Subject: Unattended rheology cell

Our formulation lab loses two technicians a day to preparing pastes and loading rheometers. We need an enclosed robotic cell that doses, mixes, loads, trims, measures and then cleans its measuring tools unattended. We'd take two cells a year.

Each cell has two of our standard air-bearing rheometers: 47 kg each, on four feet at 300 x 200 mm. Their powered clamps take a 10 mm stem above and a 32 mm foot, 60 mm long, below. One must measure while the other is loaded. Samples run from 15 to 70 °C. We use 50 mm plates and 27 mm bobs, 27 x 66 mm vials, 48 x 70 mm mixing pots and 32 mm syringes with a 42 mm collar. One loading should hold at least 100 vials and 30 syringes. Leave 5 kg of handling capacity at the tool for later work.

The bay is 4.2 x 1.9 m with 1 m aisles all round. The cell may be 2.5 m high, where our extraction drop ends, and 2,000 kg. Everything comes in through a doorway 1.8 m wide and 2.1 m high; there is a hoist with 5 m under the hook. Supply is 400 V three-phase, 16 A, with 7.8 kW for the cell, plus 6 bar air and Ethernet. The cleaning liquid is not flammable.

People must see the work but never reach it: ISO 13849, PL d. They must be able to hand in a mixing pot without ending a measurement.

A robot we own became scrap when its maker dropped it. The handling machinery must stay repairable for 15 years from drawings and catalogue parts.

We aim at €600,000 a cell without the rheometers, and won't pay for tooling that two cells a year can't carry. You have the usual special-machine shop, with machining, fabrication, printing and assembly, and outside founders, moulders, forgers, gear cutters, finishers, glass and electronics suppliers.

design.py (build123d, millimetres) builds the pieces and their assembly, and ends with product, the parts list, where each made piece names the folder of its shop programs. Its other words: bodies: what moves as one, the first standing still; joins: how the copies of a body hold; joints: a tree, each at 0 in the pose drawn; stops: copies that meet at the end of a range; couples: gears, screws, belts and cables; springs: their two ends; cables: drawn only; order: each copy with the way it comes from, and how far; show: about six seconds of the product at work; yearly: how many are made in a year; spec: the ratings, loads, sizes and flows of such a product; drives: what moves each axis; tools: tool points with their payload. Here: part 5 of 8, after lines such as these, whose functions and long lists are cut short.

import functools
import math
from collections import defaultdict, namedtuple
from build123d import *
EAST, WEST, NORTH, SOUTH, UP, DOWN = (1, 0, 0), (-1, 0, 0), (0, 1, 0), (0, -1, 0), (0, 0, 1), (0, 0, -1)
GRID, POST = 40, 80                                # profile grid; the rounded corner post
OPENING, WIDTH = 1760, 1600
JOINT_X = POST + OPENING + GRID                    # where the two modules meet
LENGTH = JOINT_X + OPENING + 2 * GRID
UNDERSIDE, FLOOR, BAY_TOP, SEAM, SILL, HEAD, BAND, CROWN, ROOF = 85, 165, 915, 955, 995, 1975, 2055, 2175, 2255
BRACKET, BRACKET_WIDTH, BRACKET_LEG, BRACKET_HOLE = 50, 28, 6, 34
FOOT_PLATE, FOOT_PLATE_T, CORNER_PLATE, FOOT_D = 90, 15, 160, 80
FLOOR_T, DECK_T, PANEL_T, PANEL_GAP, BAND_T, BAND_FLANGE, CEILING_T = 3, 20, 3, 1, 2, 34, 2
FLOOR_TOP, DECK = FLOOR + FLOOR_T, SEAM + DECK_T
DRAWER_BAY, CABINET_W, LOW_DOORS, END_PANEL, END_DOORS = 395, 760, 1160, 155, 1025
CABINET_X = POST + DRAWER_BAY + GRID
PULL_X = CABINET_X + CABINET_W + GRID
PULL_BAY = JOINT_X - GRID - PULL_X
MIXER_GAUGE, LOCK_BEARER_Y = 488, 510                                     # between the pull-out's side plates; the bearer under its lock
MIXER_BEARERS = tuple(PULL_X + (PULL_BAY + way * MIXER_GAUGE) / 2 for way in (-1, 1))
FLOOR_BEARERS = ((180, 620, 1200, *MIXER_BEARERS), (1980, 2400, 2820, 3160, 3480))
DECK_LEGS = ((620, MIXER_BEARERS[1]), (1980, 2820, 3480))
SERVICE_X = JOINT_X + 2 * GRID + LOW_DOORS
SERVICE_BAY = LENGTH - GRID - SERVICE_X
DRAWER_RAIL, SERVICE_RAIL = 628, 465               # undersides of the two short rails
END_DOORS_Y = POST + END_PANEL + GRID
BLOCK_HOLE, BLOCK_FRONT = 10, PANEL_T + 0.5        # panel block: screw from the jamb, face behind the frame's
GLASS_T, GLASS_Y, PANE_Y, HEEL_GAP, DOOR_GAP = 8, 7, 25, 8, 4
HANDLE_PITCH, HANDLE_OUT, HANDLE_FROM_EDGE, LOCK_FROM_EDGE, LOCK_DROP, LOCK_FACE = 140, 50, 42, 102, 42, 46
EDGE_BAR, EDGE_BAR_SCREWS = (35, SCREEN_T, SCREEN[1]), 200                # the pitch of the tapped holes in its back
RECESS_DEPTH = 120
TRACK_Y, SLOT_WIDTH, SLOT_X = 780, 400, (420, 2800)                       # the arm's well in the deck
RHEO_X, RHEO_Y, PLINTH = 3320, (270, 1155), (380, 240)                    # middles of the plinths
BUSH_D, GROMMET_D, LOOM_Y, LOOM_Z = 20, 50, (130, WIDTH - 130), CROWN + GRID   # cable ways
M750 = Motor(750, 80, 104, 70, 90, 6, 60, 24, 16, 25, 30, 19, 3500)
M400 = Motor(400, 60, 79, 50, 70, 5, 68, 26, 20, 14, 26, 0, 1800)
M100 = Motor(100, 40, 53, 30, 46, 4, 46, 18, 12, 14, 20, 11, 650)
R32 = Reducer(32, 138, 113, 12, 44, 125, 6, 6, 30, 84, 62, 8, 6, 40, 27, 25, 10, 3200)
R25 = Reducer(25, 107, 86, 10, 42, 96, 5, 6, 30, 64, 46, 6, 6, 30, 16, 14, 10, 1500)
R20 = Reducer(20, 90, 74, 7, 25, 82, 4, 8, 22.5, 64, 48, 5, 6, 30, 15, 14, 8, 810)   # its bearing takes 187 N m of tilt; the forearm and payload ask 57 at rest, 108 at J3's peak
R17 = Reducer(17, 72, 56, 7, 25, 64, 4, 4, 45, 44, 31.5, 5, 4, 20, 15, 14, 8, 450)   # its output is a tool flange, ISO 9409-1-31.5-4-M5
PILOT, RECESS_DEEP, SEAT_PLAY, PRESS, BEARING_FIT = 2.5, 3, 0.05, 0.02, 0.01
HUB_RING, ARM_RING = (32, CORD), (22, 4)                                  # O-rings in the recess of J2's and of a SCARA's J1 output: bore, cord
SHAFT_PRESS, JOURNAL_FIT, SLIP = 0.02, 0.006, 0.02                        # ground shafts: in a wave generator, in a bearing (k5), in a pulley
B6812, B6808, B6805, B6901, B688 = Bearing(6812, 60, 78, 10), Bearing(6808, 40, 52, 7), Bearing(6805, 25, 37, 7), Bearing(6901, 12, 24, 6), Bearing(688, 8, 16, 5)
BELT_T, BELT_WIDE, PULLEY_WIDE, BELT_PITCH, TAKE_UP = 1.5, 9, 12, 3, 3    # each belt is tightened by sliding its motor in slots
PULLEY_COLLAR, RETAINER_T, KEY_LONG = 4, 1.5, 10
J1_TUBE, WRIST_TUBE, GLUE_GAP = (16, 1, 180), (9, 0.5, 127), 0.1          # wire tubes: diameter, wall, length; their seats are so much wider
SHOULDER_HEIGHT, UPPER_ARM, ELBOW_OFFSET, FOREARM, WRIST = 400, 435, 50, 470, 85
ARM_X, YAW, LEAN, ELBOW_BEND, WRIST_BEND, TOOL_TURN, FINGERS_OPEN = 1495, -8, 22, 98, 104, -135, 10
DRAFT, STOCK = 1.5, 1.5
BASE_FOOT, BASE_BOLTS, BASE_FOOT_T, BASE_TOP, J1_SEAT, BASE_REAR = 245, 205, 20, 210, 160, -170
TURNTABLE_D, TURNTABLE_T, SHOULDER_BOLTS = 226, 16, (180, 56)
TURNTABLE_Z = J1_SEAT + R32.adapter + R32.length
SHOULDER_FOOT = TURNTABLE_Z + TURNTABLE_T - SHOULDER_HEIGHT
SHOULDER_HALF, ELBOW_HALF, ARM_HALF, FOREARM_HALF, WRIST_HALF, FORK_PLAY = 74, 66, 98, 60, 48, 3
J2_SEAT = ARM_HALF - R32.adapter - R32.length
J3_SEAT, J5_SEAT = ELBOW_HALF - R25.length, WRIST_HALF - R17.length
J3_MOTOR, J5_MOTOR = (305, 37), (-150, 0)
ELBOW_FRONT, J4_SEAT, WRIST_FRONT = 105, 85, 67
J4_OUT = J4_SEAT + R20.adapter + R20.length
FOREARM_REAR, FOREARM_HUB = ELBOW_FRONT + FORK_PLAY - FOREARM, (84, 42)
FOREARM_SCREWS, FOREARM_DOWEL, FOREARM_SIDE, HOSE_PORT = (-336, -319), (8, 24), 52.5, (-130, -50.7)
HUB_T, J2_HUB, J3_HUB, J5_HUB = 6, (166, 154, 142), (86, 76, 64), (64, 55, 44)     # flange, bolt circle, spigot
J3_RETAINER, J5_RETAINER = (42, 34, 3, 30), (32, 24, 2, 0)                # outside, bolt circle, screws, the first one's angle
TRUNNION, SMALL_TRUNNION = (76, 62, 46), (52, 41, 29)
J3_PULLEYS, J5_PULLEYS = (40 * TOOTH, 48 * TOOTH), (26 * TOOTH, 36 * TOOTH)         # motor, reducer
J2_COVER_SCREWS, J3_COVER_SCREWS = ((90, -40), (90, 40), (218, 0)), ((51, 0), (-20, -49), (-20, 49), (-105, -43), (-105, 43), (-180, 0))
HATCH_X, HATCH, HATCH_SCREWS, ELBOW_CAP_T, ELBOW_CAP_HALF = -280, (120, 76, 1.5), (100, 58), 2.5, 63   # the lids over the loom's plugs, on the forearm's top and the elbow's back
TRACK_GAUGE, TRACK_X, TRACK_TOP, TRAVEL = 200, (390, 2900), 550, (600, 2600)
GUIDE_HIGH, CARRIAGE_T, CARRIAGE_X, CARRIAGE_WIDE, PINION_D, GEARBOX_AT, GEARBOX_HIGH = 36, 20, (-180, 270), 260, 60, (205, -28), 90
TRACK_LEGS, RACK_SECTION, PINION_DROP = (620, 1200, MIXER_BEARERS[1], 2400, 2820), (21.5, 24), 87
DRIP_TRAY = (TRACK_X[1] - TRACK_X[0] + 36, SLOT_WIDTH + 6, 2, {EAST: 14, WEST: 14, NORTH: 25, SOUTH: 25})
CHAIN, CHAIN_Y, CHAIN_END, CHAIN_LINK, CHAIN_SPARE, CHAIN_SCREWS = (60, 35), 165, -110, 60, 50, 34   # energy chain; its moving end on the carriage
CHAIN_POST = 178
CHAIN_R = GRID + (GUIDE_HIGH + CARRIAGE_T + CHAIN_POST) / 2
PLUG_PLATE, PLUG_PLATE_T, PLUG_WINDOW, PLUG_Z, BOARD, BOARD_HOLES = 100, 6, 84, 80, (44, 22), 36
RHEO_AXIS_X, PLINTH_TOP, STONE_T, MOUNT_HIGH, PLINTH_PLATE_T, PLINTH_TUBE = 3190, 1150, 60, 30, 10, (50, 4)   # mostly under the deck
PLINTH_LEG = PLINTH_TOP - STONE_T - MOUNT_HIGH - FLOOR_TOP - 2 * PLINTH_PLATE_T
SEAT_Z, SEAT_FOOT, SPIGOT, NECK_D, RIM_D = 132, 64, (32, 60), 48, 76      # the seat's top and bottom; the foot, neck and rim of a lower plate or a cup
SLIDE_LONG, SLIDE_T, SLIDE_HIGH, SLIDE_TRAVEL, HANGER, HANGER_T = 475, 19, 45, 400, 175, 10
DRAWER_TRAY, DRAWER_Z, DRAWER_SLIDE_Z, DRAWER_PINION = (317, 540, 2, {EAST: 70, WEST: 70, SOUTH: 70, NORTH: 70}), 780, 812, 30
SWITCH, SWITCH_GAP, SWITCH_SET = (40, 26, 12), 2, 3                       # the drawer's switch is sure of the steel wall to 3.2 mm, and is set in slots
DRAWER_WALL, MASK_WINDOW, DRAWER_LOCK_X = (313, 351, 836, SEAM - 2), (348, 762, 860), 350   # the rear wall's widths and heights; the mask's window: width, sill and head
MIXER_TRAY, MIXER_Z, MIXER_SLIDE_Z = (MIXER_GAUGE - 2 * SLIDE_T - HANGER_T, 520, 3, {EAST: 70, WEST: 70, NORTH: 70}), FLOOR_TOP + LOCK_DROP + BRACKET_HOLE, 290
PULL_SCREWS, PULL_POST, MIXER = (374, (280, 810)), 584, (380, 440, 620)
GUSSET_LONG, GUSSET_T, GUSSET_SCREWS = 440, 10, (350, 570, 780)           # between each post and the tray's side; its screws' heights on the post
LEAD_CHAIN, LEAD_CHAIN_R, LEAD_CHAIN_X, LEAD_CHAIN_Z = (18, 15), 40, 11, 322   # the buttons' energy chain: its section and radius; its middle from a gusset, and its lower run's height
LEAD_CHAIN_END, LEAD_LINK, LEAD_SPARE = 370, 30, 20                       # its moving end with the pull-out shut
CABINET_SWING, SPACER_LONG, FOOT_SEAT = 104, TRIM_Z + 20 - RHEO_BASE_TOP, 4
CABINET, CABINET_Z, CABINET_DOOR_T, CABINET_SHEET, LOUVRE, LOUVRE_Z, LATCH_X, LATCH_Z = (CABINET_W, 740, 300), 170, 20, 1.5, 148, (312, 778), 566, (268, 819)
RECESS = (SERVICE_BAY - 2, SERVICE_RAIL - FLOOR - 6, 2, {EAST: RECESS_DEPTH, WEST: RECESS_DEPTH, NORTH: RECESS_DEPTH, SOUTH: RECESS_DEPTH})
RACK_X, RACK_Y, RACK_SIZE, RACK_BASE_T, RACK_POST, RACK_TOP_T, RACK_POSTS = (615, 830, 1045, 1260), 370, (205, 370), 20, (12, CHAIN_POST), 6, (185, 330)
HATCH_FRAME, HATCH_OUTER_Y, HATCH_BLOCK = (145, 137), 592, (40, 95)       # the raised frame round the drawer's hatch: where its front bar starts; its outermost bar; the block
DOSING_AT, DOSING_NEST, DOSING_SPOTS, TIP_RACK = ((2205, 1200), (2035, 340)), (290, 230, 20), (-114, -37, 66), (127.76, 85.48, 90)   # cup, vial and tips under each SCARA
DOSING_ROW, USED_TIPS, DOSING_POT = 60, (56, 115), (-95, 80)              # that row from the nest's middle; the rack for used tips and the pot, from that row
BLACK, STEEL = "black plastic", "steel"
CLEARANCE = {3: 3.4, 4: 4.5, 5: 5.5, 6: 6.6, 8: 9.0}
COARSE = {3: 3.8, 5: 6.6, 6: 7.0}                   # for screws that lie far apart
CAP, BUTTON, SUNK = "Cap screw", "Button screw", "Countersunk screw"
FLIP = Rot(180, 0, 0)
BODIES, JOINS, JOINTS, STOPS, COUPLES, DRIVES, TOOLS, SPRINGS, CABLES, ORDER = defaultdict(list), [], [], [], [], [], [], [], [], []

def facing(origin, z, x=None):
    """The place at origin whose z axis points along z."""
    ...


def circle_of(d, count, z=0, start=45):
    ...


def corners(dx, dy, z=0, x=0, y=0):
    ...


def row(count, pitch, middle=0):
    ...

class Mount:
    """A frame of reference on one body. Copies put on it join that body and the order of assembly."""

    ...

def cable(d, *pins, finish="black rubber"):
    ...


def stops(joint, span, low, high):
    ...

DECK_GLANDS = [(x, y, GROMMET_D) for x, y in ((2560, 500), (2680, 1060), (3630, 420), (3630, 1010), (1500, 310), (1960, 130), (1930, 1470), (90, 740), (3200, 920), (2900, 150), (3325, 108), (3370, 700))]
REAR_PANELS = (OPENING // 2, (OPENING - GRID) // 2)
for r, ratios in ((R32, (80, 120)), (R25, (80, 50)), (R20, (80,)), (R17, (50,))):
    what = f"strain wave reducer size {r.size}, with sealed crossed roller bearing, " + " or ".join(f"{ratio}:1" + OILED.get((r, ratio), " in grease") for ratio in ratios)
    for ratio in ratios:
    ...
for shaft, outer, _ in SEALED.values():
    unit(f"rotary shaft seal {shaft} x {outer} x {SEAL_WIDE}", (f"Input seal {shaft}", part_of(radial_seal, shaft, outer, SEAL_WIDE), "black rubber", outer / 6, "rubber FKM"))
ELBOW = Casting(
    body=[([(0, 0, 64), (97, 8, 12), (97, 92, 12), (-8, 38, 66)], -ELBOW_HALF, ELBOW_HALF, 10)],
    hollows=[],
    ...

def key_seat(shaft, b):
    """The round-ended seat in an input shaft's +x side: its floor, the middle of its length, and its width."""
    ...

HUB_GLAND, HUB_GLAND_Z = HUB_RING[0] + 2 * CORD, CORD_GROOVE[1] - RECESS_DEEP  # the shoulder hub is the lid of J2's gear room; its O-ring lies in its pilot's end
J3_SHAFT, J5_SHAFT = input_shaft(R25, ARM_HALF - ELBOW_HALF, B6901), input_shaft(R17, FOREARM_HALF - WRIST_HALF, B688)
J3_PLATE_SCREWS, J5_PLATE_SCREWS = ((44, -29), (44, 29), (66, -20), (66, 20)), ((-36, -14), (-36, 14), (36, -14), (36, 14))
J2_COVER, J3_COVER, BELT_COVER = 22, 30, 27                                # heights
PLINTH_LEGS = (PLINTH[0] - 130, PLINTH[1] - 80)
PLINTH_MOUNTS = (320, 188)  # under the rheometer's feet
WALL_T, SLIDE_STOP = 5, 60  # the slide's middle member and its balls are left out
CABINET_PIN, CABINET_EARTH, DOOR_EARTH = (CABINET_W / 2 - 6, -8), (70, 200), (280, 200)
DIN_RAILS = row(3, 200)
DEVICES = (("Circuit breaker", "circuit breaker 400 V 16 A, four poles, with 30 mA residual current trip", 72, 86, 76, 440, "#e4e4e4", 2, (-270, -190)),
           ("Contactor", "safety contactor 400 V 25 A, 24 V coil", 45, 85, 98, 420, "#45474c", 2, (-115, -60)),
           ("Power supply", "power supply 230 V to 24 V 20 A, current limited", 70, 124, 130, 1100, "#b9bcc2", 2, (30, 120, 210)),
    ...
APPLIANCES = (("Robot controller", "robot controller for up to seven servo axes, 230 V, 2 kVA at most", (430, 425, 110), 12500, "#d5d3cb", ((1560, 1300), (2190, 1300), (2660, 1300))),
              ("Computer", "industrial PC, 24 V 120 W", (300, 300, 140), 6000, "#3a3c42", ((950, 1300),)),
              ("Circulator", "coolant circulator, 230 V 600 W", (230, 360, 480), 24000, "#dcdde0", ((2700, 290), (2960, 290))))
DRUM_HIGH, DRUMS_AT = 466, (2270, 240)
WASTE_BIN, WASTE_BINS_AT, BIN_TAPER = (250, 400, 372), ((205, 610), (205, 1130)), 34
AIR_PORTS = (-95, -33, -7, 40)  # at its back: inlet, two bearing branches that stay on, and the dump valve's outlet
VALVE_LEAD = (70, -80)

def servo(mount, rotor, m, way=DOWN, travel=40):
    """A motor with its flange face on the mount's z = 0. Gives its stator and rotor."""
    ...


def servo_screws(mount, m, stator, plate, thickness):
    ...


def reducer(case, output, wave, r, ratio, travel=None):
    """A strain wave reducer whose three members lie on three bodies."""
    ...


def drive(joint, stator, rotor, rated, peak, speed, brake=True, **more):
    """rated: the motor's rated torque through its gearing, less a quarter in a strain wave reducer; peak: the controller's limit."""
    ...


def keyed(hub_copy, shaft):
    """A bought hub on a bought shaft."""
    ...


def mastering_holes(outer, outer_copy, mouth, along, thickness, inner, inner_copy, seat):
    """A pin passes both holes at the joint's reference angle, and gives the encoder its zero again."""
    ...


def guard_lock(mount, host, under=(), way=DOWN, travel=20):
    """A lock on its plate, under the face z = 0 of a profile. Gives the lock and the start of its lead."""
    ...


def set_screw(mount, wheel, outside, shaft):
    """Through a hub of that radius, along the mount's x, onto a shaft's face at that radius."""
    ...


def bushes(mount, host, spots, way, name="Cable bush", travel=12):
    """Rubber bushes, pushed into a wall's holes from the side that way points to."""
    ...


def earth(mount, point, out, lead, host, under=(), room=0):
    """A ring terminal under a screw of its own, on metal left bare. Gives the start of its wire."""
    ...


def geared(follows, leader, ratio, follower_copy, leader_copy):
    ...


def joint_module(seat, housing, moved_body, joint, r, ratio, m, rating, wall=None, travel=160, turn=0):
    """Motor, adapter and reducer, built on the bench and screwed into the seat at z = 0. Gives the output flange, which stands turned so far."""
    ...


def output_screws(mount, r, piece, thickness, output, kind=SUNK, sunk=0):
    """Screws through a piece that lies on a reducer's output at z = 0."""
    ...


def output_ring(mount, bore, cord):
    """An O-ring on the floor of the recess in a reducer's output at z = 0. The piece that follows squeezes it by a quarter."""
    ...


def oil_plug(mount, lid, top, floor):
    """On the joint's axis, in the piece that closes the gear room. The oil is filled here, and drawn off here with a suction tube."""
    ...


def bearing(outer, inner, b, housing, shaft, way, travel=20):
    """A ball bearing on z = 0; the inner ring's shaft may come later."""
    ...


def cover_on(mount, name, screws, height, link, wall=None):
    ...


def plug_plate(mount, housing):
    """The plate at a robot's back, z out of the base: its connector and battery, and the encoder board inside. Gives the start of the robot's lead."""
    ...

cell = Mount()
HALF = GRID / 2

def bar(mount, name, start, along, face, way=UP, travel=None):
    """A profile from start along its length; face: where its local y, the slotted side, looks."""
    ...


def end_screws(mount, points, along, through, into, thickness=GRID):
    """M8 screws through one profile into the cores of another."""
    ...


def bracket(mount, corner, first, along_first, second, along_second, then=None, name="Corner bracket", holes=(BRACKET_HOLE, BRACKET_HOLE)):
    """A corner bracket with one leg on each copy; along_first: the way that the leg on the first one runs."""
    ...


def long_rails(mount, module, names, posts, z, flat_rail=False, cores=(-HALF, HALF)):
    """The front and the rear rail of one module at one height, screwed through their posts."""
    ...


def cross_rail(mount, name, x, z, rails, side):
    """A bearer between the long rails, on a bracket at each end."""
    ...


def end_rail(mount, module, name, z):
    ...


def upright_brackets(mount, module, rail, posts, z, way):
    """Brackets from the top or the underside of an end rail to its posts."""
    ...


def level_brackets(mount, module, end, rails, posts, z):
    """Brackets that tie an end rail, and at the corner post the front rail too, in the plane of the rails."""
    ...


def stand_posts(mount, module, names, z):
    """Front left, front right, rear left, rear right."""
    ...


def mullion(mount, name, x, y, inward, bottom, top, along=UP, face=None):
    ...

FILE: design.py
def build_base(module):
    """One module's base frame with its feet, bearers and floor."""
    mount, side, f = cell.aside(), ("left", "right")[module], {}
    posts = f["posts"] = stand_posts(mount, module, (("Base corner post", "Base middle post", "Base end post", "Base middle post"),
                                                     ("Base middle post", "Base end post", "Base middle post", "Base end post"))[module], UNDERSIDE)
    low = f["low"] = long_rails(mount, module, ("Bottom rail", ("Long rail", "Bottom rail")[module]), posts, UNDERSIDE + GRID)
    low_end = f["low end"] = end_rail(mount, module, ("Left rail", "Floor bearer")[module], UNDERSIDE + GRID)
    level_brackets(mount, module, low_end, low, posts, FLOOR - HALF)
    f["bearers"] = {x: cross_rail(mount, "Floor bearer", x, UNDERSIDE + GRID, low, -1 if x == FLOOR_BEARERS[module][-1] else 1) for x in FLOOR_BEARERS[module]}
    if module == 0:
        left, right = MIXER_BEARERS
        f["lock bearer"] = bar(mount, "Lock bearer", (left + HALF, LOCK_BEARER_Y, FLOOR - HALF), EAST, NORTH, UP, 50)
        for x, way in ((left, EAST), (right, WEST)):
            end_screws(mount, [(x - way[0] * HALF, LOCK_BEARER_Y, FLOOR - HALF)], way, f["bearers"][x], f["lock bearer"])
    floor = f["floor"] = mount.put(f"{side.capitalize()} floor", Pos(0, 0, FLOOR), UP, 800)
    for x in (FLOOR_BEARERS[module][0], FLOOR_BEARERS[module][-1]):
        mount.screws(BUTTON, 5, 12, [(x, y, FLOOR_TOP) for y in (135, WIDTH - 135)[x in MIXER_BEARERS:]], DOWN, [(floor, FLOOR_T)], f["bearers"][x])
    x = FLOOR_BEARERS[module][1]
    f["earth"] = earth(mount, (x, 480, FLOOR_TOP), UP, (EAST, WEST)[module], f["bearers"][x], [(floor, FLOOR_T)])
    top = f["top"] = long_rails(mount, module, ("Deck rail", ("Long rail", "Deck rail")[module]), posts, SEAM - HALF, True, (0,))
    top_end = f["top end"] = end_rail(mount, module, f"{side.capitalize()} deck rail", SEAM - HALF)
    upright_brackets(mount, module, top_end, posts, BAY_TOP, DOWN)
    if module == 0:
        bracket(mount, (POST, GRID + HALF, BAY_TOP), top[0], EAST, posts[0], DOWN)
        f["mullions"] = [mullion(mount, "Cabinet mullion", x - HALF, HALF, NORTH, low[0], top[0], along) for x, along in ((CABINET_X, UP), (PULL_X, DOWN))]
        f["end mullions"] = [mullion(mount, "Mullion", HALF, y, EAST, low_end, top_end, face=way) for y, way in ((END_DOORS_Y - HALF, EAST), (END_DOORS_Y + END_DOORS + HALF, WEST))]
        f["short rail"] = bar(mount, "Drawer rail", (POST, HALF, DRAWER_RAIL + HALF), EAST, NORTH, SOUTH, 50)
        end_screws(mount, [(CABINET_X, HALF, DRAWER_RAIL + HALF)], WEST, f["mullions"][0], f["short rail"])
        bracket(mount, (POST, GRID, DRAWER_RAIL + HALF), f["short rail"], EAST, posts[0], NORTH)
        mask = mount.put("Drawer mask", facing((0, GRID + PANEL_T, 0), SOUTH, EAST), [(5, 2, 0), (60, 0, 0), (0, 120, 0)])
        for host, spots in ((f["short rail"], [(x, DRAWER_RAIL + HALF) for x in (200, 400)]), (f["mullions"][0], [(CABINET_X - HALF, z) for z in (720, 880)])):
            mount.screws(BUTTON, 5, 12, [(x, GRID + PANEL_T, z) for x, z in spots], SOUTH, [(mask, PANEL_T)], host)
    else:
        f["mullions"] = [mullion(mount, "Mullion", SERVICE_X - HALF, HALF, NORTH, low[0], top[0])]
        f["end mullions"] = [mullion(mount, "Mullion", LENGTH - HALF, WIDTH / 2, WEST, low_end, top_end)]
        f["short rail"] = bar(mount, "Service rail", (SERVICE_X, HALF, SERVICE_RAIL + HALF), EAST, NORTH, SOUTH, 50)
        end_screws(mount, [(SERVICE_X - GRID, HALF, SERVICE_RAIL + HALF)], EAST, f["mullions"][0], f["short rail"])
        bracket(mount, (LENGTH - GRID, HALF, SERVICE_RAIL + GRID), f["short rail"], WEST, posts[1], UP)
    f["rear mullion"] = mullion(mount, "Mullion", (GRID, JOINT_X + GRID)[module] + REAR_PANELS[module] + HALF, WIDTH - HALF, SOUTH, low[1], top[1])
    for k, post in enumerate(posts):
        z = UNDERSIDE - FOOT_PLATE_T
        if "corner" in post:
            plate, foot = mount.put("Corner foot plate", Pos(0, 0, z), DOWN, 20), (GRID, GRID)
            fixings = [(post, GRID + HALF, GRID + HALF), (low[0], CORNER_PLATE - HALF, HALF), (low_end, HALF, CORNER_PLATE - HALF)]
        else:
            sx, sy = (1, -1)[k % 2], (1, -1)[k // 2]
            x, y = ((0, JOINT_X), (JOINT_X, LENGTH))[module][k % 2], (0, WIDTH)[k // 2]
            plate = mount.put("Foot plate", facing((x + sx * FOOT_PLATE / 2, y + sy * FOOT_PLATE / 2, z if sx == sy else UNDERSIDE), (0, 0, sx * sy), (sx, 0, 0)), DOWN, 20)
            foot, fixings = (x + sx * 55, y + sy * 55), [(post, x + sx * HALF, y + sy * HALF), (low[k // 2], x + sx * 76, y + sy * HALF)]
        for host, px, py in fixings:
            mount.screws(CAP, 8, 30, [(px, py, z)], UP, [(plate, FOOT_PLATE_T)], host, None if host == post else HALF)
        mount.tap(plate, (*foot, z), UP, 16, FOOT_PLATE_T, FOOT_PLATE_T)
        mount.put("Levelling foot", Pos(*foot, 0), DOWN, 20)
    cell.bring(mount, f"{side} base", EAST, 100)
    return f


bases = [build_base(0), build_base(1)]
for k, y in enumerate((HALF, WIDTH - HALF)):
    cell.screws(SUNK, 8, 60, [(JOINT_X - GRID, y, z) for z in (450, 620)], EAST, [(bases[0]["posts"][1 + 2 * k], GRID)], bases[1]["posts"][2 * k], HALF)


def leg(name, x, y, face=EAST):
    """An upright on the floor, screwed from below through its bearer."""
    f = bases[x > JOINT_X]
    post = bar(cell, name, (x, y, FLOOR_TOP), UP, face, UP, 800)
    cell.screws(SUNK, 8, 100, [(x, y, UNDERSIDE)], UP, [(f["bearers"][x], 2 * GRID), (f["floor"], FLOOR_T)], post)
    return post


deck_legs = {(x, y): leg("Deck leg", x, y) for xs in DECK_LEGS for x in xs for y in row(2, SLOT_WIDTH + 50, TRACK_Y)}


# ---------------------------------------------------------------- track

BEAM_Z = TRACK_TOP - GRID
beams, TRAY_Z = [], BEAM_Z - GRID
track_legs = {y: [leg("Track leg", x, y) for x in TRACK_LEGS] for y in row(2, TRACK_GAUGE, TRACK_Y)}
drip_tray = cell.put("Drip tray", Pos(sum(TRACK_X) / 2, TRACK_Y, TRAY_Z - DRIP_TRAY[2]), UP, 500)
for y, legs in track_legs.items():
    beams.append(bar(cell, "Track beam", (TRACK_X[0], y, BEAM_Z), EAST, NORTH, UP, 500))
    for x, under in zip(TRACK_LEGS, legs):
        end_screws(cell, [(x, y, TRACK_TOP)], DOWN, [(beams[-1], 2 * GRID), (drip_tray, DRIP_TRAY[2])], under, 2 * GRID)
rack = cell.put("Track rack", Pos(TRAVEL[0] + GEARBOX_AT[0] - 115, TRACK_Y - TRACK_GAUGE / 2 + HALF, BEAM_Z + HALF), UP, 500)
cell.screws(SUNK, 6, 50, [(x, TRACK_Y - TRACK_GAUGE / 2 - HALF, BEAM_Z + HALF) for x in row(9, 240, 1700)], NORTH, [(beams[0], GRID)], rack)  # from behind, short of the teeth

carriage = cell.on(Pos(ARM_X, TRACK_Y, TRACK_TOP + GUIDE_HIGH)).joint("track", "slide", (0, 0, 0), EAST, (TRAVEL[0] - ARM_X, TRAVEL[1] - ARM_X))
blocks, BLOCKS_X = [], (-130, 190)
RAIL_SCREWS = [x for x in row(20, 120, 1660) if all(abs(x - ARM_X - at) > 50 for at in BLOCKS_X)]  # every second hole of the rail but those under the blocks; the others are left out
for beam, y in zip(beams, row(2, TRACK_GAUGE)):
    rail = cell.place("Track rail", Pos(TRACK_X[0] + 10, TRACK_Y + y, TRACK_TOP))
    two = [carriage.place("Track block", Pos(x, y, -GUIDE_HIGH)) for x in BLOCKS_X]
    cell.step([rail, *two], UP, 500)
    cell.screws(CAP, 6, 35, [(x, TRACK_Y + y, TRACK_TOP + 13) for x in RAIL_SCREWS], DOWN, [(rail, 13)], beam, sunk=9, fit=COARSE)  # a size 25 rail has 7 mm holes
    blocks += [(copy, x, y) for copy, x in zip(two, BLOCKS_X)]
buffers = []
for x, way in ((TRACK_X[0], WEST), (TRACK_X[1], EAST)):
    end = cell.put("Track end", facing((x, TRACK_Y, TRACK_TOP - 5), way, Vector(UP).cross(Vector(way))), UP, 160)
    for beam, y in zip(beams, row(2, TRACK_GAUGE, TRACK_Y)):
        cell.screws(CAP, 8, 30, [(x + 10 * way[0], y, z) for z in row(2, GRID, BEAM_Z)], -Vector(way), [(end, 10)], beam)
    spot = (x, TRACK_Y, TRACK_TOP + GUIDE_HIGH + CARRIAGE_T / 2)
    cell.tap(end, spot, way, 8, 10, 10)
    buffers.append(cell.put("Isolator", facing(spot, -Vector(way)), -Vector(way), 12))


# ---------------------------------------------------------------- under the deck: plinths, cabinet, pull-out and supplies

def rests(copy, *on):
    JOINS.extend([copy, under, "rests"] for under in on)
    return copy


stones = []
for y in RHEO_Y:
    stand = cell.on(Pos(RHEO_X, y, FLOOR_TOP)).aside()
    foot = stand.put("Plinth plate")
    tubes = stand.put_all("Plinth leg", corners(*PLINTH_LEGS, PLINTH_PLATE_T), UP, 20)
    top = stand.put("Plinth plate", Pos(0, 0, PLINTH_PLATE_T + PLINTH_LEG), UP, 20)
    JOINS.extend([tube, end, "weld"] for tube in tubes for end in (foot, top))  # fillet welds
    level = 2 * PLINTH_PLATE_T + PLINTH_LEG
    spots = corners(*PLINTH_MOUNTS, level)
    mounts = stand.put_all("Isolator", spots, UP, 12)
    stone = stand.put("Stone", Pos(0, 0, level + MOUNT_HIGH), UP, 20)
    for spot, mount in zip(spots, mounts):
        stand.tap(top, spot, DOWN, 8, 10, PLINTH_PLATE_T)
        stand.screws(CAP, 8, 40, [(*spot[:2], level + MOUNT_HIGH + 30)], DOWN, [(stone, 30)], mount, sunk=STONE_T - 30)
    stones.append((stand, stone, foot))

box = cell.on(Pos(CABINET_X + CABINET_W / 2, 0, CABINET_Z)).aside()
cabinet = box.put("Cabinet")
inside = box.on(facing((0, CABINET[2] - 16, CABINET[1] / 2), SOUTH, EAST))
gear = inside.aside()
backplate = gear.put("Backplate")
din_rails = gear.put_all("Din rail", [(0, z, 3) for z in DIN_RAILS], UP, 10)
for z, din in zip(DIN_RAILS, din_rails):
    gear.screws(BUTTON, 5, 12, [(x, z, 4) for x in row(3, 300)], DOWN, [(din, 1), (backplate, 3)])
for name, *_, level, places in DEVICES:
    JOINS.extend([copy, din_rails[level], "snap"] for copy in gear.put_all(name, [(x, DIN_RAILS[level], 3) for x in places], UP, 20))
inside.bring(gear, "backplate", UP, 330)
inside.screws(BUTTON, 5, 12, corners(640, 620, 3), DOWN, [(backplate, 3)], cabinet, fit=COARSE)
cabinet_earth = earth(box, (CABINET_W / 2 - CABINET_SHEET - 14, *CABINET_EARTH), WEST, DOWN, cabinet, room=60)
cell.bring(box, "cabinet", SOUTH, 330)
box = cell.on(box.at)
for way, host in zip((-1, 1), bases[0]["mullions"]):
    box.screws(BUTTON, 5, 12, [(way * (CABINET_W / 2 - CABINET_SHEET), HALF, z) for z in (120, 620)], (way, 0, 0), [(cabinet, CABINET_SHEET)], host, room=45)
door_face, latch_x = -2 - CABINET_DOOR_T, LATCH_X - CABINET_X - CABINET_W / 2
door = box.joint("cabinet door", "hinge", (*CABINET_PIN, 0), UP, (0, CABINET_SWING), after={f"latch {k}": -90 for k in (1, 2)})
leaf = door.aside()
parts = [leaf.place("Cabinet door")]
for k, z in enumerate(LATCH_Z, 1):
    spot = leaf.on(facing((latch_x, door_face, z - CABINET_Z), SOUTH, EAST))
    parts += [spot.place("Latch"), spot.joint(f"latch {k}", "hinge", (0, 0, 0), UP, (-90, 0), holds_by=[f"Latch cam-{k}", f"Latch-{k}"]).place("Latch cam")]
    stops(f"latch {k}", (-90, 0), parts[:-3:-1], parts[:-3:-1])
cabinet_door = leaf.step(parts)[0]
JOINS.extend([fan, cabinet_door, "snap"] for fan in leaf.step([leaf.place("Filter fan", facing((0, door_face, z - CABINET_Z), SOUTH, EAST)) for z in LOUVRE_Z], SOUTH, 30))
door_earth = earth(leaf, (DOOR_EARTH[0], door_face + CABINET_SHEET + 15, DOOR_EARTH[1]), NORTH, UP, cabinet_door)
door.bring(leaf, "cabinet door", [(12, 0, 0), (0, -40, 0)])
for z, way in ((0, DOWN), (CABINET[1] - 30, UP)):
    JOINS.append([box.put("Dowel pin", Pos(*CABINET_PIN, z), way, 35), cabinet, "press"])
stops("cabinet door", (0, CABINET_SWING), (cabinet_door, cabinet), (cabinet_door, bases[0]["mullions"][1]))


def slides(fixed, moving, tray, sizes, z, cheek_z, y, gussets=(None, None)):
    """A slide on a side plate at each side of a tray; the runner's screws also hold a gusset inside the tray. Gives the plates, the runners and the channels."""
    plates, runners, channels, (width, _, wall, _) = [], [], [], sizes
    for way, gusset in zip((1, -1), gussets):
        x = -way * (width / 2 + SLIDE_T)
        screw, spots, grips = ((CAP, 6, 20), (90, 350), [(gusset, GUSSET_T), (tray, wall)]) if gusset else ((BUTTON, 5, 12), (60, 380), [(tray, wall)])
        at = facing((x, y, z), (0, 0, way), (way, 0, 0))
        channel, runner = fixed.step([fixed.place("Slide channel", at), moving.place("Slide runner", at)], (-way, 0, 0), 20)
        moving.screws(*screw, [(-way * (width / 2 - sum(t for _, t in grips)), y + s, z) for s in spots], (-way, 0, 0), grips, runner, SLIDE_T - 6.1)
        plate = fixed.put("Side plate", facing((x - HANGER_T * (way > 0), y + SLIDE_LONG / 2, cheek_z), EAST, NORTH), (-way, 0, 0), 20)
        fixed.screws(SUNK, 5, 16, [(x - way * HANGER_T, y + s, z) for s in (40, 435)], (way, 0, 0), [(plate, HANGER_T)], channel, 6)
        plates.append(plate), runners.append(runner), channels.append(channel)
    return plates, runners, channels


bay = cell.on(Pos(PULL_X + PULL_BAY / 2, 0, 0)).aside()
pull = bay.joint("pull-out", "slide", (0, 0, MIXER_SLIDE_Z), SOUTH, (0, SLIDE_TRAVEL))
tray = pull.put("Mixer tray", Pos(0, BLOCK_FRONT + 0.5 + MIXER_TRAY[1] / 2, MIXER_Z))
tray_top, gusset_x, gussets = MIXER_Z + MIXER_TRAY[2], MIXER_TRAY[0] / 2 - MIXER_TRAY[2], []
uprights = [bar(pull, "Mixer post", (x, BLOCK_FRONT + HALF, tray_top), UP, NORTH, UP, 20) for x in row(2, PULL_SCREWS[0])]
for way, upright in zip((-1, 1), uprights):
    pull.screws(BUTTON, 8, 20, [(way * PULL_SCREWS[0] / 2, BLOCK_FRONT + HALF, MIXER_Z)], UP, [(tray, MIXER_TRAY[2])], upright)
    gussets.append(pull.put("Mixer gusset", facing((way * gusset_x - GUSSET_T * (way > 0), 0, 0), EAST, NORTH), UP, 600))
    pull.screws(CAP, 6, 20, [(way * gusset_x, BLOCK_FRONT + HALF, z) for z in GUSSET_SCREWS], (-way, 0, 0), [(gussets[-1], GUSSET_T)], upright)

cheeks, runners, channels = slides(bay, pull, tray, MIXER_TRAY, MIXER_SLIDE_Z, FLOOR_TOP + HANGER / 2, 45, gussets)
stops("pull-out", (0, SLIDE_TRAVEL), (runners[0], channels[0]), (runners[0], channels[0]))
# The leads of the stop and the reset button run in a small energy chain, between the left gusset and its side plate.
lead_fixed = bay.on(Pos(-gusset_x - 2 * LEAD_CHAIN_X, LEAD_CHAIN_END - SLIDE_TRAVEL / 2, LEAD_CHAIN_Z))
lead_moving = pull.on(Pos(-gusset_x, LEAD_CHAIN_END, LEAD_CHAIN_Z + 2 * LEAD_CHAIN_R) * Rot(0, 180, 0))
for end, plate, t in ((lead_fixed, cheeks[0], HANGER_T), (lead_moving, gussets[0], GUSSET_T)):
    link = end.put("Lead chain end", way=UP if end == lead_fixed else EAST, travel=600 if end == lead_fixed else 40)
    end.screws(SUNK, 4, 14, [(-t, y, 0) for y in row(2, 14, -LEAD_LINK / 2)], EAST, [(plate, t)], link, LEAD_CHAIN_X - 6)
mixer = pull.put("Mixer", Pos(0, 290, tray_top), UP, 600)
*feet, (lock_x, lock_y, _) = corners(300, 360, MIXER_Z, 0, 290)
pull.screws(BUTTON, 8, 20, feet, UP, [(tray, MIXER_TRAY[2])], mixer)
angle = pull.put("Corner bracket", facing((lock_x, lock_y + BRACKET_HOLE, MIXER_Z), EAST, SOUTH), DOWN, 10)
pull.screws(BUTTON, 8, 20, [(lock_x, lock_y, MIXER_Z - BRACKET_LEG)], UP, [(angle, BRACKET_LEG), (tray, MIXER_TRAY[2])], mixer, room=46)
lock_y += BRACKET_HOLE
actuator = pull.put("Lock actuator", facing((lock_x, lock_y, MIXER_Z - BRACKET_HOLE), NORTH, EAST), NORTH, 10)
pull.screws(BUTTON, 8, 20, [(lock_x, lock_y - BRACKET_LEG, MIXER_Z - BRACKET_HOLE)], NORTH, [(angle, BRACKET_LEG)], actuator, room=46)
behind = cell.on(bay.at * Pos(lock_x, lock_y - GLASS_Y - GLASS_T, FLOOR_TOP) * Rot(0, 180, 0))  # its guard lock stands on the floor
_, pull_lock_lead = guard_lock(behind, bases[0]["lock bearer"], [(bases[0]["floor"], FLOOR_T)], [(0, 0, -20), (0, -700, 0)])
cell.bring(bay, "pull-out", SOUTH, 600)
for x, cheek in zip(MIXER_BEARERS, cheeks):
    cell.screws(SUNK, 6, 90, [(x, y, UNDERSIDE) for y in (165, 345, 450)], UP, [(bases[0]["bearers"][x], 2 * GRID), (bases[0]["floor"], FLOOR_T)], cheek)
mixer_posts, pull_out = uprights, pull
lead_bend = cell.on(bay.at * Pos(-gusset_x - LEAD_CHAIN_X, LEAD_CHAIN_END + LEAD_SPARE, LEAD_CHAIN_Z + LEAD_CHAIN_R)).joint("lead chain bend", "slide", (0, 0, 0), SOUTH, (0, SLIDE_TRAVEL / 2), slack=True)
lead_bend.put("Lead chain bend", Rot(0, 0, 90), UP, 600)
COUPLES.append({"follows": "lead chain bend", "drive": "pull-out", "ratio": 0.5, "cable": True})
for x in row(2, LEAD_CHAIN[0] - 3):
    for end, way in ((lead_fixed, 1), (lead_moving, -1)):
        cable(3, end.pin((LEAD_CHAIN_X + way * x, 0, 0), NORTH), lead_bend.pin((x, 0, -way * LEAD_CHAIN_R), NORTH), finish=BLACK)

for name, *_, places in APPLIANCES:
    for x, y in places:
        rests(cell.put(name, Pos(x, y, FLOOR_TOP), UP, 900), bases[x > JOINT_X]["floor"])
DRUMS, PUMP_AT = [(x, DRUMS_AT[1]) for x in row(2, 320, DRUMS_AT[0])], (2200, 500)  # fresh solvent and waste
for at in DRUMS:
    rests(cell.put("Drum", Pos(*at, FLOOR_TOP), UP, 900), bases[1]["floor"])
pump = cell.put("Pump", Pos(*PUMP_AT, FLOOR_TOP), UP, 900)
cell.screws(BUTTON, 5, 12, corners(120, 44, FLOOR, *PUMP_AT), UP, [(bases[1]["floor"], FLOOR_T)], pump)
for at in WASTE_BINS_AT:  # each stands on a rack's top and posts, which bring it up under the deck
    spot, top_z = cell.on(Pos(*at, FLOOR_TOP)), RACK_POST[1] + RACK_TOP_T
    uprights = spot.put_all("Rack post", corners(*RACK_POSTS), UP, 20)
    shelf = spot.put("Rack top", Pos(0, 0, RACK_POST[1]), UP, 20)
    for (x, y, _), upright in zip(corners(*RACK_POSTS), uprights):
        spot.screws(CAP, 6, 16, [(x, y, -FLOOR_T)], UP, [(bases[0]["floor"], FLOOR_T)], upright)
        spot.screws(SUNK, 5, 16, [(x, y, top_z)], DOWN, [(shelf, RACK_TOP_T)], upright)
    rests(spot.put("Waste bin", Pos(0, 0, top_z), UP, 700), shelf)

niche = cell.on(facing((SERVICE_X + SERVICE_BAY / 2, RECESS_DEPTH + 1, FLOOR_TOP + RECESS[1] / 2), SOUTH, EAST)).aside()
recess = niche.put("Recess box")
air = niche.on(Pos(-20, 22, RECESS[2]))
air_unit = air.step([air.place("Air unit"), air.place("Dump valve")], UP, 130)[0]
air.screws(BUTTON, 5, 12, [(x, 0, 5) for x in row(2, 304)], DOWN, [(air_unit, 5), (recess, RECESS[2])])
for x in AIR_PORTS:
    air.drill(recess, (x, 0, 0), DOWN, BUSH_D, RECESS[2])
air.drill(recess, (*VALVE_LEAD, 0), DOWN, CLEARANCE[8], RECESS[2])
air_ports = [air.pin((x, 0, 0), DOWN) for x in AIR_PORTS]
cell.bring(niche, "recess", SOUTH, 130)
for x, way, host in ((SERVICE_X + 3, WEST, bases[1]["mullions"][0]), (LENGTH - GRID - 3, EAST, bases[1]["posts"][1])):
    cell.screws(BUTTON, 5, 12, [(x, HALF, z) for z in (230, 410)], way, [(recess, RECESS[2]), (None, 1)], host)
cell.screws(BUTTON, 5, 12, [(x, GRID + 12, FLOOR_TOP + RECESS[2]) for x in row(2, 280, SERVICE_X + SERVICE_BAY / 2)], DOWN, [(recess, RECESS[2]), (bases[1]["floor"], FLOOR_T)])


# ---------------------------------------------------------------- the powered drawer

def gear_motor(fixed, turning, plate, thickness, travel=40):
    """On a plate whose near face is the mount's z = 0. Gives its case and its shaft."""
    case, shaft = fixed.step([fixed.place("Gear motor"), turning.place("Gear motor shaft")], DOWN, travel)
    kind, length = next(screw for screw in ((SUNK, 14), (CAP, 25), (SUNK, 30)) if screw[1] >= thickness + 6)
    fixed.screws(kind, 4, length, corners(36, 36, thickness), DOWN, [(plate, thickness)], case)
    return case, shaft


bay = cell.on(Pos(POST + DRAWER_BAY / 2, 0, 0)).aside()
drawer = bay.joint("drawer", "slide", (0, 0, DRAWER_SLIDE_Z), SOUTH, (0, SLIDE_TRAVEL))
tray = drawer_tray = drawer.put("Drawer tray", Pos(0, BLOCK_FRONT + DRAWER_TRAY[1] / 2, DRAWER_Z))
hangers, runners, channels = slides(bay, drawer, tray, DRAWER_TRAY, DRAWER_SLIDE_Z, SEAM - HANGER / 2, POST + 2)
stops("drawer", (0, SLIDE_TRAVEL), (runners[0], channels[0]), (runners[0], channels[0]))
tray_top = DRAWER_Z + DRAWER_TRAY[2]
nest = drawer.put("Drawer nest", Pos(0, 300, tray_top), UP, 200)
drawer.screws(BUTTON, 5, 12, [(x, y, DRAWER_Z) for x, y, _ in corners(256, 306, 0, 0, 300)], UP, [(tray, DRAWER_TRAY[2])], nest, 12)
for x in row(3, 90):
    rests(drawer.step([drawer.place(name, Pos(x, 300, tray_top)) for name in ("Pot", "Pot lid")], UP, 200)[0], tray)
tray_end = BLOCK_FRONT + DRAWER_TRAY[1]
rear_wall = drawer.put("Drawer wall", facing((0, tray_end + WALL_T, 0), SOUTH, EAST), NORTH, 20)
drawer.screws(BUTTON, 5, 12, [(x, tray_end + WALL_T, z) for x, z, _ in corners(270, 36, y=DRAWER_Z + 40)], SOUTH, [(rear_wall, WALL_T), (tray, DRAWER_TRAY[2])])
spot = (DRAWER_LOCK_X - POST - DRAWER_BAY / 2, tray_end + WALL_T, SEAM - LOCK_DROP)
actuator = drawer.put("Lock actuator", facing(spot, NORTH, EAST), NORTH, 10)
drawer.screws(CAP, 4, 12, [(x, tray_end, spot[2]) for x in row(2, 26, spot[0])], NORTH, [(rear_wall, WALL_T)], actuator)
drawer_rack = drawer.put("Drawer rack", Pos(DRAWER_PINION / 2 + 0.5, 70, DRAWER_Z), DOWN, 20)
drawer.screws(CAP, 4, 12, [(DRAWER_PINION / 2 + 7.5, y, tray_top) for y in row(2, 400, 300)], DOWN, [(tray, DRAWER_TRAY[2])], drawer_rack, 14)
under = bay.on(Pos(0, 120, DRAWER_Z - SPACER_LONG - 6)).aside()
wheel = under.joint("drawer pinion", "hinge", (0, 0, 0), UP)
bridge = under.put("Drawer motor plate")
case, shaft = gear_motor(under, wheel, bridge, 6)
drawer_pinion = wheel.put("Drawer pinion", way=UP, travel=20)
keyed(drawer_pinion, shaft)
bay.bring(under, "drawer drive", DOWN, 40)
for x, hanger in zip(row(2, DRAWER_TRAY[0] + 2 * SLIDE_T + HANGER_T), hangers):
    for y in (100, 140):
        spacer = bay.put("Spacer", Pos(x, y, DRAWER_Z - SPACER_LONG), (x / abs(x), 0, 0), 20)
        bay.screws(CAP, 4, 50, [(x, y, DRAWER_Z - SPACER_LONG - 6)], UP, [(bridge, 6), (spacer, SPACER_LONG)], hanger)
geared("drawer pinion", "drawer", -360 / (math.pi * DRAWER_PINION), drawer_pinion, drawer_rack)
drawer_lead = under.pin((0, 0, -110), DOWN)
drive("drawer", case, shaft, 70, 75, 150, False)  # the drive limits the force


# ---------------------------------------------------------------- decks

def hatch_frame(mount, deck):
    """Bars lie on their backs, screwed from below; the block is screwed from above."""
    (x, y), (wide, high, long) = HATCH_FRAME, EDGE_BAR
    for start, along in (((x, y), EAST), ((x + long - wide / 2, y + wide / 2), NORTH), ((x, y + wide + long), EAST), ((x, HATCH_OUTER_Y), EAST)):
        rail = mount.put("Edge bar", facing((*start, DECK + high / 2), along, Vector(DOWN).cross(Vector(along))), UP, 30)
        mount.screws(SUNK, 4, 30, [Vector(*start, SEAM) + Vector(along) * s for s in row(2, EDGE_BAR_SCREWS, long / 2)], UP, [(deck, DECK_T)], rail)
    start = (x - HATCH_BLOCK[0] / 2, y + wide / 2 + long)
    end = mount.put("Hatch block", facing((*start, DECK + high / 2), NORTH, WEST), UP, 30)
    mount.screws(SUNK, 6, 30, [(start[0], s, DECK + high) for s in row(2, 50, start[1] + HATCH_BLOCK[1] / 2)], DOWN, [(end, high)], deck)


decks = {}
for module, side in enumerate(("left", "right")):
    for k, half in enumerate(("Front", "Rear")):
        if decks:
            plate = cell.put(f"{half} {side} deck", Pos(0, 0, SEAM), UP, 300)
        else:  # the drawer hangs under the first one
            bench = cell.aside()
            plate = bench.put(f"{half} {side} deck", Pos(0, 0, SEAM))
            spot = bench.on(Pos(POST + DRAWER_BAY / 2, tray_end - SLIDE_TRAVEL - SWITCH_GAP - SWITCH[1] / 2, SEAM))  # it sees the rear wall when the drawer is right out
            spot.put("Safety switch", way=DOWN, travel=10)
            spot.screws(CAP, 4, 25, [(x, 0, -SWITCH[2]) for x in row(2, 22)], UP, [(None, SWITCH[2])], plate)
            drawer_switch_lead = spot.pin((SWITCH[0] / 2, 0, -SWITCH[2] / 2), EAST)
            _, drawer_lock_lead = guard_lock(bench.on(Pos(DRAWER_LOCK_X, tray_end + WALL_T - GLASS_Y - GLASS_T, SEAM)), plate)
            hatch_frame(bench, plate)
            bench.bring(bay, "drawer", DOWN, 80)
            for x, hanger in zip(row(2, DRAWER_TRAY[0] + 2 * SLIDE_T + HANGER_T, POST + DRAWER_BAY / 2), hangers):
                bench.screws(SUNK, 6, 30, [(x, y, DECK) for y in (170, 480)], DOWN, [(plate, DECK_T)], hanger)
            cell.bring(bench, "drawer deck", [(0, 90, 0), (0, 0, 400)])
        decks[module, k] = plate
        cell.screws(SUNK, 8, 40, [(x, (GRID + HALF, WIDTH - GRID - HALF)[k], DECK) for x in row(3, 700, 960 + module * 1840)], DOWN, [(plate, DECK_T)], bases[module]["top"][k], HALF)
        for (x, y), upright in deck_legs.items():
            if (x > JOINT_X, y > TRACK_Y) == (module, k):
                end_screws(cell, [(x, y, DECK)], DOWN, plate, upright, DECK_T)

fascia = cell.on(facing((POST + DRAWER_BAY / 2, BLOCK_FRONT - PANEL_T, DRAWER_SLIDE_Z), SOUTH, EAST), "drawer")
sheet = fascia.put("Drawer front", Pos(0, (DRAWER_RAIL + GRID + BAY_TOP) / 2 - DRAWER_SLIDE_Z, -PANEL_T), UP, 20)
fascia.screws(BUTTON, 5, 12, [(x, 0, 0) for x in row(2, 182)], DOWN, [(sheet, PANEL_T), (drawer_tray, DRAWER_TRAY[2])], room=160)  # the nuts go in through the hatch
UNDER_DECK = 85  # screws from below start clear of the deck rails


def deck_at(x, y):
    return decks[int(x > JOINT_X), int(y > TRACK_Y)]


for x, y, _ in DECK_GLANDS:
    bushes(cell, deck_at(x, y), [(x, y, DECK)], UP, "Deck grommet", 30)


for at in DOSING_AT:
    spot, (cup_x, vial_x, tips_x) = cell.on(Pos(*at, DECK)), DOSING_SPOTS
    nest = spot.put("Dosing nest", Pos(0, DOSING_ROW, 0), UP, 20)
    spot.screws(SUNK, 6, 30, [(vial_x, y, DOSING_NEST[2]) for y in row(2, 80)], DOWN, [(nest, DOSING_NEST[2])], deck_at(*at))
    rests(spot.put("Measuring cup", Pos(cup_x, 0, SPIGOT[1]), UP, 30), deck_at(*at))
    for name, place in (("Vial", (vial_x, 0)), ("Tip rack", (tips_x, 0)), ("Tip rack", USED_TIPS), ("Pot", DOSING_POT)):
        rests(spot.put(name, Pos(*place, 0), UP, 30), deck_at(*at))

# ---------------------------------------------------------------- the six-axis arm, built on its carriage from the base out

ALONG_X = Rot(0, 90, 0)
plate = carriage.put("Carriage", way=UP, travel=500)
for copy, x, y in blocks:
    carriage.screws(SUNK, 6, 30, corners(35, 35, CARRIAGE_T, x, y), DOWN, [(plate, CARRIAGE_T)], copy)

# The energy chain lies in the drip tray. Its fixed end is at the middle of the travel, and its bend moves half as far as the carriage.
CHAIN_FIXED = sum(TRAVEL) / 2 + CHAIN_END
CHAIN_BEND = (TRAVEL[1] + ARM_X) / 2 + CHAIN_END + CHAIN_SPARE
spots = [(CHAIN_END - CHAIN_LINK / 2, y, CARRIAGE_T) for y in row(2, CHAIN_SCREWS, CHAIN_Y)]
pillars = carriage.put_all("Rack post", spots, UP, 500)
moving_end = carriage.on(Pos(CHAIN_END, CHAIN_Y, CARRIAGE_T + CHAIN_POST))
link = moving_end.put("Chain end", way=UP, travel=20)
for (x, y, z), pillar in zip(spots, pillars):
    carriage.screws(SUNK, 6, 30, [(x, y, 0)], UP, [(plate, CARRIAGE_T)], pillar)
    carriage.screws(SUNK, 5, 16, [(x, y, z + CHAIN_POST + 5)], DOWN, [(link, 5)], pillar, room=40)
fixed_end = cell.on(Pos(CHAIN_FIXED, TRACK_Y + CHAIN_Y, TRAY_Z))
link = fixed_end.put("Chain end", way=UP, travel=20)
fixed_end.screws(SUNK, 5, 16, [(-CHAIN_LINK / 2, y, 5) for y in row(2, CHAIN_SCREWS)], DOWN, [(link, 5), (drip_tray, DRIP_TRAY[2])], room=40)
span = tuple((x - ARM_X) / 2 for x in TRAVEL)
bend = cell.on(Pos(CHAIN_BEND, TRACK_Y + CHAIN_Y, TRAY_Z + CHAIN[1] / 2 + CHAIN_R)).joint("chain bend", "slide", (0, 0, 0), EAST, span, slack=True)
bend.put("Chain bend", way=UP, travel=500)
COUPLES.append({"follows": "chain bend", "drive": "track", "ratio": 0.5, "cable": True})


def through_chain(y):
    """From the moving end round the bend to the fixed end."""
    high = CHAIN[1] / 2 + 2
    return [moving_end.pin((-CHAIN_LINK, y, high), EAST), moving_end.pin((0, y, high), EAST), bend.pin((0, y, CHAIN_R), EAST), bend.pin((CHAIN_R, y, 0), DOWN), bend.pin((0, y, -CHAIN_R), WEST),
            fixed_end.pin((0, y, high), WEST), fixed_end.pin((-CHAIN_LINK, y, high), WEST)]


for y in row(2, CHAIN[0] - 7):
    for end, z in ((moving_end, CHAIN_R), (fixed_end, -CHAIN_R)):
        cable(14, end.pin((0, y, CHAIN[1] / 2), EAST), bend.pin((0, y, z), EAST), finish=BLACK)

gear = carriage.on(Pos(*GEARBOX_AT, CARRIAGE_T))
pinion = gear.joint("track pinion", "hinge", (0, 0, 0), UP)
sun = gear.joint("track rotor", "hinge", (0, 0, 0), UP)
bench = gear.aside()
gearbox, carrier, coupling = bench.step([gear.place("Track gearbox"), pinion.place("Planet carrier"), sun.place("Sun coupling")])
wheel, = bench.step([pinion.place("Track pinion", Pos(0, 0, -PINION_DROP))], DOWN, 30)
gear.bring(bench, "track gearbox", UP, 100)
gear.screws(CAP, 6, 20, corners(80, 80, 10), DOWN, [(gearbox, 10)], plate, CARRIAGE_T)
top = Pos(0, 0, GEARBOX_HIGH) * FLIP
stator, shaft = servo(gear.on(top), sun.on(top), M750)
gear.on(top).screws(CAP, 6, 20, circle_of(M750.pcd, 4, -8), UP, [(stator, 8)], gearbox)
keyed(wheel, carrier), keyed(coupling, shaft)
geared("track pinion", "track", -360 / (math.pi * PINION_D), wheel, rack)
geared("track rotor", "track pinion", 10, coupling, carrier)
drive("track", stator, shaft, 700, 2400, 1000)
stops("track", (TRAVEL[0] - ARM_X, TRAVEL[1] - ARM_X), (plate, buffers[0]), (plate, buffers[1]))

base = carriage.on(Pos(0, 0, CARRIAGE_T)).aside()
arm_base = base.put("Arm base")
arm_lead = plug_plate(base.on(facing((BASE_REAR, 0, PLUG_Z), WEST, SOUTH)), arm_base)

# J1
j1 = base.joint("J1", "hinge", (0, 0, TURNTABLE_Z), UP, (-240 - YAW, 240 - YAW)).on(Rot(0, 0, YAW))
output = joint_module(base.on(Pos(0, 0, J1_SEAT)), arm_base, "J1", "J1", R32, 80, M750, (135, 250, 290), 16)
turntable = j1.put("Turntable", Pos(0, 0, TURNTABLE_Z), UP, 20)
output_screws(j1.on(Pos(0, 0, TURNTABLE_Z)), R32, turntable, TURNTABLE_T, output, BUTTON, 5)
J1_TUBE_Z = TURNTABLE_Z + TURNTABLE_T + 3 - J1_TUBE[2]
JOINS.append([j1.put("J1 wire tube", Pos(0, 0, J1_TUBE_Z), UP, J1_TUBE[2] + 5), turntable, "glue"])
mastering_holes(j1, turntable, (0, 97, TURNTABLE_Z + TURNTABLE_T), DOWN, TURNTABLE_T, base, arm_base, (0, 97, BASE_TOP))
shoulder_frame = j1.on(Pos(0, 0, SHOULDER_HEIGHT) * Rot(90, 0, 0))
shoulder = shoulder_frame.put("Shoulder", way=NORTH, travel=20)
shoulder_frame.screws(CAP, 8, 30, [(x, SHOULDER_FOOT + 16, z) for x, z, _ in corners(*SHOULDER_BOLTS)], SOUTH, [(shoulder, 16)], turntable, TURNTABLE_T, sunk=4)


def far_side(fork, fork_copy, half, name, sizes, ring_copy, screw):
    """The trunnion, from outside through the fork's far cheek into the bearing."""
    stub = fork.put(name, Pos(0, 0, -half), DOWN, 50)
    fork.screws(SUNK, screw, 16 if screw == 5 else 14, circle_of(sizes[1], 4, -half - HUB_T), UP, [(stub, HUB_T)], fork_copy, 9 if screw == 4 else None)
    JOINS.append([ring_copy, stub, "press"])
    return stub


def belt_side(fork, fork_copy, joint, half, inner_half, r, ratio, b, hub_name, sizes, parts, m, motor_at, plate_screws, rating, wall):
    """Hub, input shaft, motor and belt on the fork's near cheek; the fork's frame has its origin on the joint."""
    case, output, wave, spindle = parts
    stem = spindle.on(Pos(0, 0, inner_half - r.length))
    shaft = stem.put(f"{joint} input shaft", way=UP, travel=110)  # a mandrel through the far trunnion backs the wave generator
    face = fork.on(Pos(0, 0, inner_half))
    hub_copy = face.put(hub_name, way=UP, travel=70)
    output_screws(face, r, hub_copy, half - inner_half + HUB_T, output, *(CAP, 8) * (r == R17))
    fork.screws(SUNK, m.screw, 16 if m.screw == 5 else 14, circle_of(sizes[1], r.out_count, half + HUB_T, 30 if r == R25 else 0), DOWN, [(hub_copy, HUB_T)], fork_copy, 9 if m.screw == 4 else None)
    for k in (2, 1):
        seat = Pos(0, 0, half + HUB_T - k * b.width)
        bearing(fork.on(seat), spindle.on(seat), b, hub_copy, shaft, UP, 40)
    (_, pcd, count, start), profile = (J3_RETAINER, J3_SHAFT) if joint == "J3" else (J5_RETAINER, J5_SHAFT)
    keeper = fork.put(f"{joint} retainer", Pos(0, 0, half + HUB_T), UP, 25)
    fork.screws(BUTTON, 3, 6, circle_of(pcd, count, half + HUB_T + RETAINER_T, start), DOWN, [(keeper, RETAINER_T)], hub_copy)
    floor, middle, side = key_seat(profile, b)
    stem.put(f"Key {side}x{side}", Pos(floor, 0, middle), EAST, 8)
    centres = math.hypot(*motor_at)
    bench = fork.on(Pos(*motor_at, half) * Rot(0, 0, math.degrees(math.atan2(-motor_at[1], -motor_at[0])))).aside()
    rotor = bench.joint(f"{joint} rotor", "hinge", (0, 0, 0), UP)
    plate = bench.put(f"{joint} motor plate")
    stator, motor_shaft = servo(bench, rotor, m)
    servo_screws(bench, m, stator, plate, HUB_T)
    mount = Mount(bench.at, fork.body, fork.steps)
    mount.bring(bench, f"{joint} motor", UP, 130)
    mount.screws(BUTTON, 5, 12, [(x, y, HUB_T) for x, y in plate_screws], DOWN, [(None, HUB_T)], fork_copy, wall)
    level = Pos(0, 0, HUB_T + PULLEY_COLLAR)
    wheels = [rotor.place("Motor pulley" if m == M400 else f"{joint} motor pulley", level), spindle.place(f"{joint} input pulley", Pos(0, 0, half) * level)]
    mount.step(wheels, UP, 25)
    set_screw(spindle.on(Pos(0, 0, half + PULLEY_WIDE / 2) * level * Rot(0, 0, 90)), wheels[1], (J3_PULLEYS if m == M400 else J5_PULLEYS)[1] / 2, (b.bore - SLIP) / 2)
    band = mount.place(f"{joint} belt", level)
    mount.steps.append({"put": [band], "in_place": "wound"})
    JOINS.append([shaft, wave, "press"])
    keyed(wheels[0], motor_shaft)
    geared(f"{joint} input", joint, ratio + 1, wave, case)
    COUPLES.append({"follows": f"{joint} rotor", "drive": f"{joint} input", "between": wheels, "belt": band})
    drive(joint, stator, motor_shaft, *rating)

def inner_link(link, fork, name, joint, seat, half, r, ratio, b):
    """A casting that lies between a fork's cheeks, with its reducer sunk in one side and a bearing in the other."""
    casting = link.put(name)
    spindle = fork.joint(f"{joint} input", "hinge", (0, 0, 0), UP)
    up = Pos(0, 0, seat)
    case, output, wave = reducer(link.on(up), fork.on(up), spindle.on(up), r, ratio, 60)
    link.screws(CAP, r.screw, 16, circle_of(r.pcd, r.count, seat + r.flange, r.start), DOWN, [(case, r.flange)], casting, 16 if r == R25 else None)
    rings = bearing(link.on(Pos(0, 0, -half)), fork.on(Pos(0, 0, -half)), b, casting, None, DOWN)
    return casting, (case, output, wave, spindle), rings[1]


# J2
upper = shoulder_frame.joint("J2", "hinge", (0, 0, 0), UP, (-120 - LEAN, 120 - LEAN)).on(Rot(0, 0, 90 + LEAN))
rings = bearing(shoulder_frame.on(Pos(0, 0, -SHOULDER_HALF)), upper.on(Pos(0, 0, -SHOULDER_HALF)), B6808, shoulder, None, DOWN)
upper_arm = upper.put("Upper arm", way=EAST, travel=200)
far_side(upper, upper_arm, ARM_HALF, "Shoulder trunnion", TRUNNION, rings[1], 5)
mastering_holes(upper, upper_arm, (-55, 0, -ARM_HALF), UP, ARM_HALF - SHOULDER_HALF - FORK_PLAY, shoulder_frame, shoulder, (0, -55, -SHOULDER_HALF))
output = joint_module(shoulder_frame.on(Pos(0, 0, J2_SEAT)), shoulder, "J2", "J2", R32, 120, M750, (215, 300, 300), 16, 180)
cheek = upper.on(Pos(0, 0, ARM_HALF))
output_ring(cheek, *HUB_RING)
j2_hub = cheek.put("Shoulder hub", way=UP, travel=20)
oil_plug(cheek, j2_hub, 10, HUB_GLAND_Z)
output_screws(cheek, R32, j2_hub, 10, output, BUTTON)
cheek.screws(CAP, 6, 20, circle_of(J2_HUB[1], 6, 10, 30), DOWN, [(j2_hub, 10)], upper_arm)

# J3
fork = upper.on(Pos(UPPER_ARM, 0, 0))
elbow_frame = fork.joint("J3", "hinge", (0, 0, 0), UP, (ELBOW_BEND - 160, ELBOW_BEND)).on(Rot(0, 0, -ELBOW_BEND))
bench = elbow_frame.aside()
elbow, parts, inner_ring = inner_link(bench, fork, "Elbow", "J3", J3_SEAT, ELBOW_HALF, R25, 80, B6808)
fork.bring(bench, "elbow", EAST, 180)
far_side(fork, upper_arm, ARM_HALF, "Elbow trunnion", TRUNNION, inner_ring, 5)
mastering_holes(fork, upper_arm, (0, -48, -ARM_HALF), UP, ARM_HALF - ELBOW_HALF - FORK_PLAY, elbow_frame, elbow, (48, 0, -ELBOW_HALF))
j3_motor = (J3_MOTOR[0] - UPPER_ARM, J3_MOTOR[1])
belt_side(fork, upper_arm, "J3", ARM_HALF, ELBOW_HALF, R25, 80, B6901, "Elbow hub", J3_HUB, parts, M400, j3_motor, J3_PLATE_SCREWS, (90, 140, 350), None)
for side in (Location(), FLIP):
    cover_on(upper.on(side * Pos(0, 0, ARM_HALF)), "Shoulder cover", J2_COVER_SCREWS, J2_COVER, upper_arm)
    cover_on(fork.on(Rot(0, 0, math.degrees(math.atan2(-j3_motor[1], -j3_motor[0]))) * side * Pos(0, 0, ARM_HALF)), "Elbow cover", J3_COVER_SCREWS, J3_COVER, upper_arm)

cap = elbow_frame.put("Elbow cap", way=(-1, 1, 0), travel=30)
x, y, r = ELBOW.body[0][0][-1]
for angle, z in ((100, -30), (100, 30), (185, -42), (185, 10), (185, 42)):
    out = Vector(EAST).rotate(Axis.Z, angle)
    skin = r - abs(z) * math.tan(math.radians(DRAFT))
    elbow_frame.screws(BUTTON, 3, 6, [Vector(x, y, z) + out * (skin + ELBOW_CAP_T - 0.5)], -out, [(cap, ELBOW_CAP_T - 0.5)], elbow, sunk=1)

# J4
roll = elbow_frame.joint("J4", "hinge", (J4_OUT, ELBOW_OFFSET, 0), EAST, (-200, 200))
output = joint_module(elbow_frame.on(Pos(J4_SEAT, ELBOW_OFFSET, 0) * ALONG_X), elbow, "J4", "J4", R20, 80, M100, (18, 43, 340), None, 120)
flange = roll.on(Pos(J4_OUT, ELBOW_OFFSET, 0) * ALONG_X)
roll_hub = flange.put("Forearm hub", way=UP, travel=20)
output_screws(flange, R20, roll_hub, 10, output, CAP)
JOINS.append([flange.put("Wrist wire tube", Pos(0, 0, 10 - WRIST_TUBE[2]), UP, WRIST_TUBE[2] + 35), roll_hub, "glue"])
fore = roll.on(Pos(FOREARM, ELBOW_OFFSET, 0))
forearm = fore.put("Forearm", way=EAST, travel=70)
for way in (1, -1):
    fore.screws(SUNK, 6, 30, [(x, 0, way * FOREARM_HALF) for x in FOREARM_SCREWS], (0, 0, -way), [(forearm, FOREARM_HALF - FOREARM_HUB[0] / 2)], roll_hub, 13.5)
for way in (NORTH, SOUTH):  # reamed through both; the dowels take the forearm's bending and J4's torque in shear
    mouth, (d, long) = Vector(sum(FOREARM_SCREWS) / 2, way[1] * FOREARM_SIDE), FOREARM_DOWEL
    wall, stock = FOREARM_SIDE - FOREARM_HUB[0] / 2, STOCK * (way == SOUTH)
    fore.drill(forearm, mouth + Vector(way) * stock, -Vector(way), d - PRESS, wall + stock + 1)
    fore.drill(roll_hub, mouth - Vector(way) * wall, -Vector(way), d - PRESS, 14)
    dowel = fore.put("Forearm dowel", facing(mouth, -Vector(way)), way, long + 5)
    JOINS.extend([dowel, seat, "press"] for seat in (forearm, roll_hub))
spot = fore.on(facing((HATCH_X, FOREARM_SIDE, 0), NORTH, EAST))
lid = spot.put("Forearm lid", way=UP, travel=20)
spot.screws(BUTTON, 3, 6, corners(*HATCH_SCREWS, HATCH[2]), DOWN, [(lid, HATCH[2])], forearm, 8)
fore.drill(forearm, (*HOSE_PORT, 0), NORTH, BUSH_D, 12)
bushes(fore, forearm, [(*HOSE_PORT, 0)], SOUTH)

# J5 and J6
wrist_frame = fore.joint("J5", "hinge", (0, 0, 0), UP, (WRIST_BEND - 120, WRIST_BEND + 120)).on(Rot(0, 0, -WRIST_BEND))
bench = wrist_frame.aside()
wrist, parts, inner_ring = inner_link(bench, fore, "Wrist", "J5", J5_SEAT, WRIST_HALF, R17, 50, B6805)
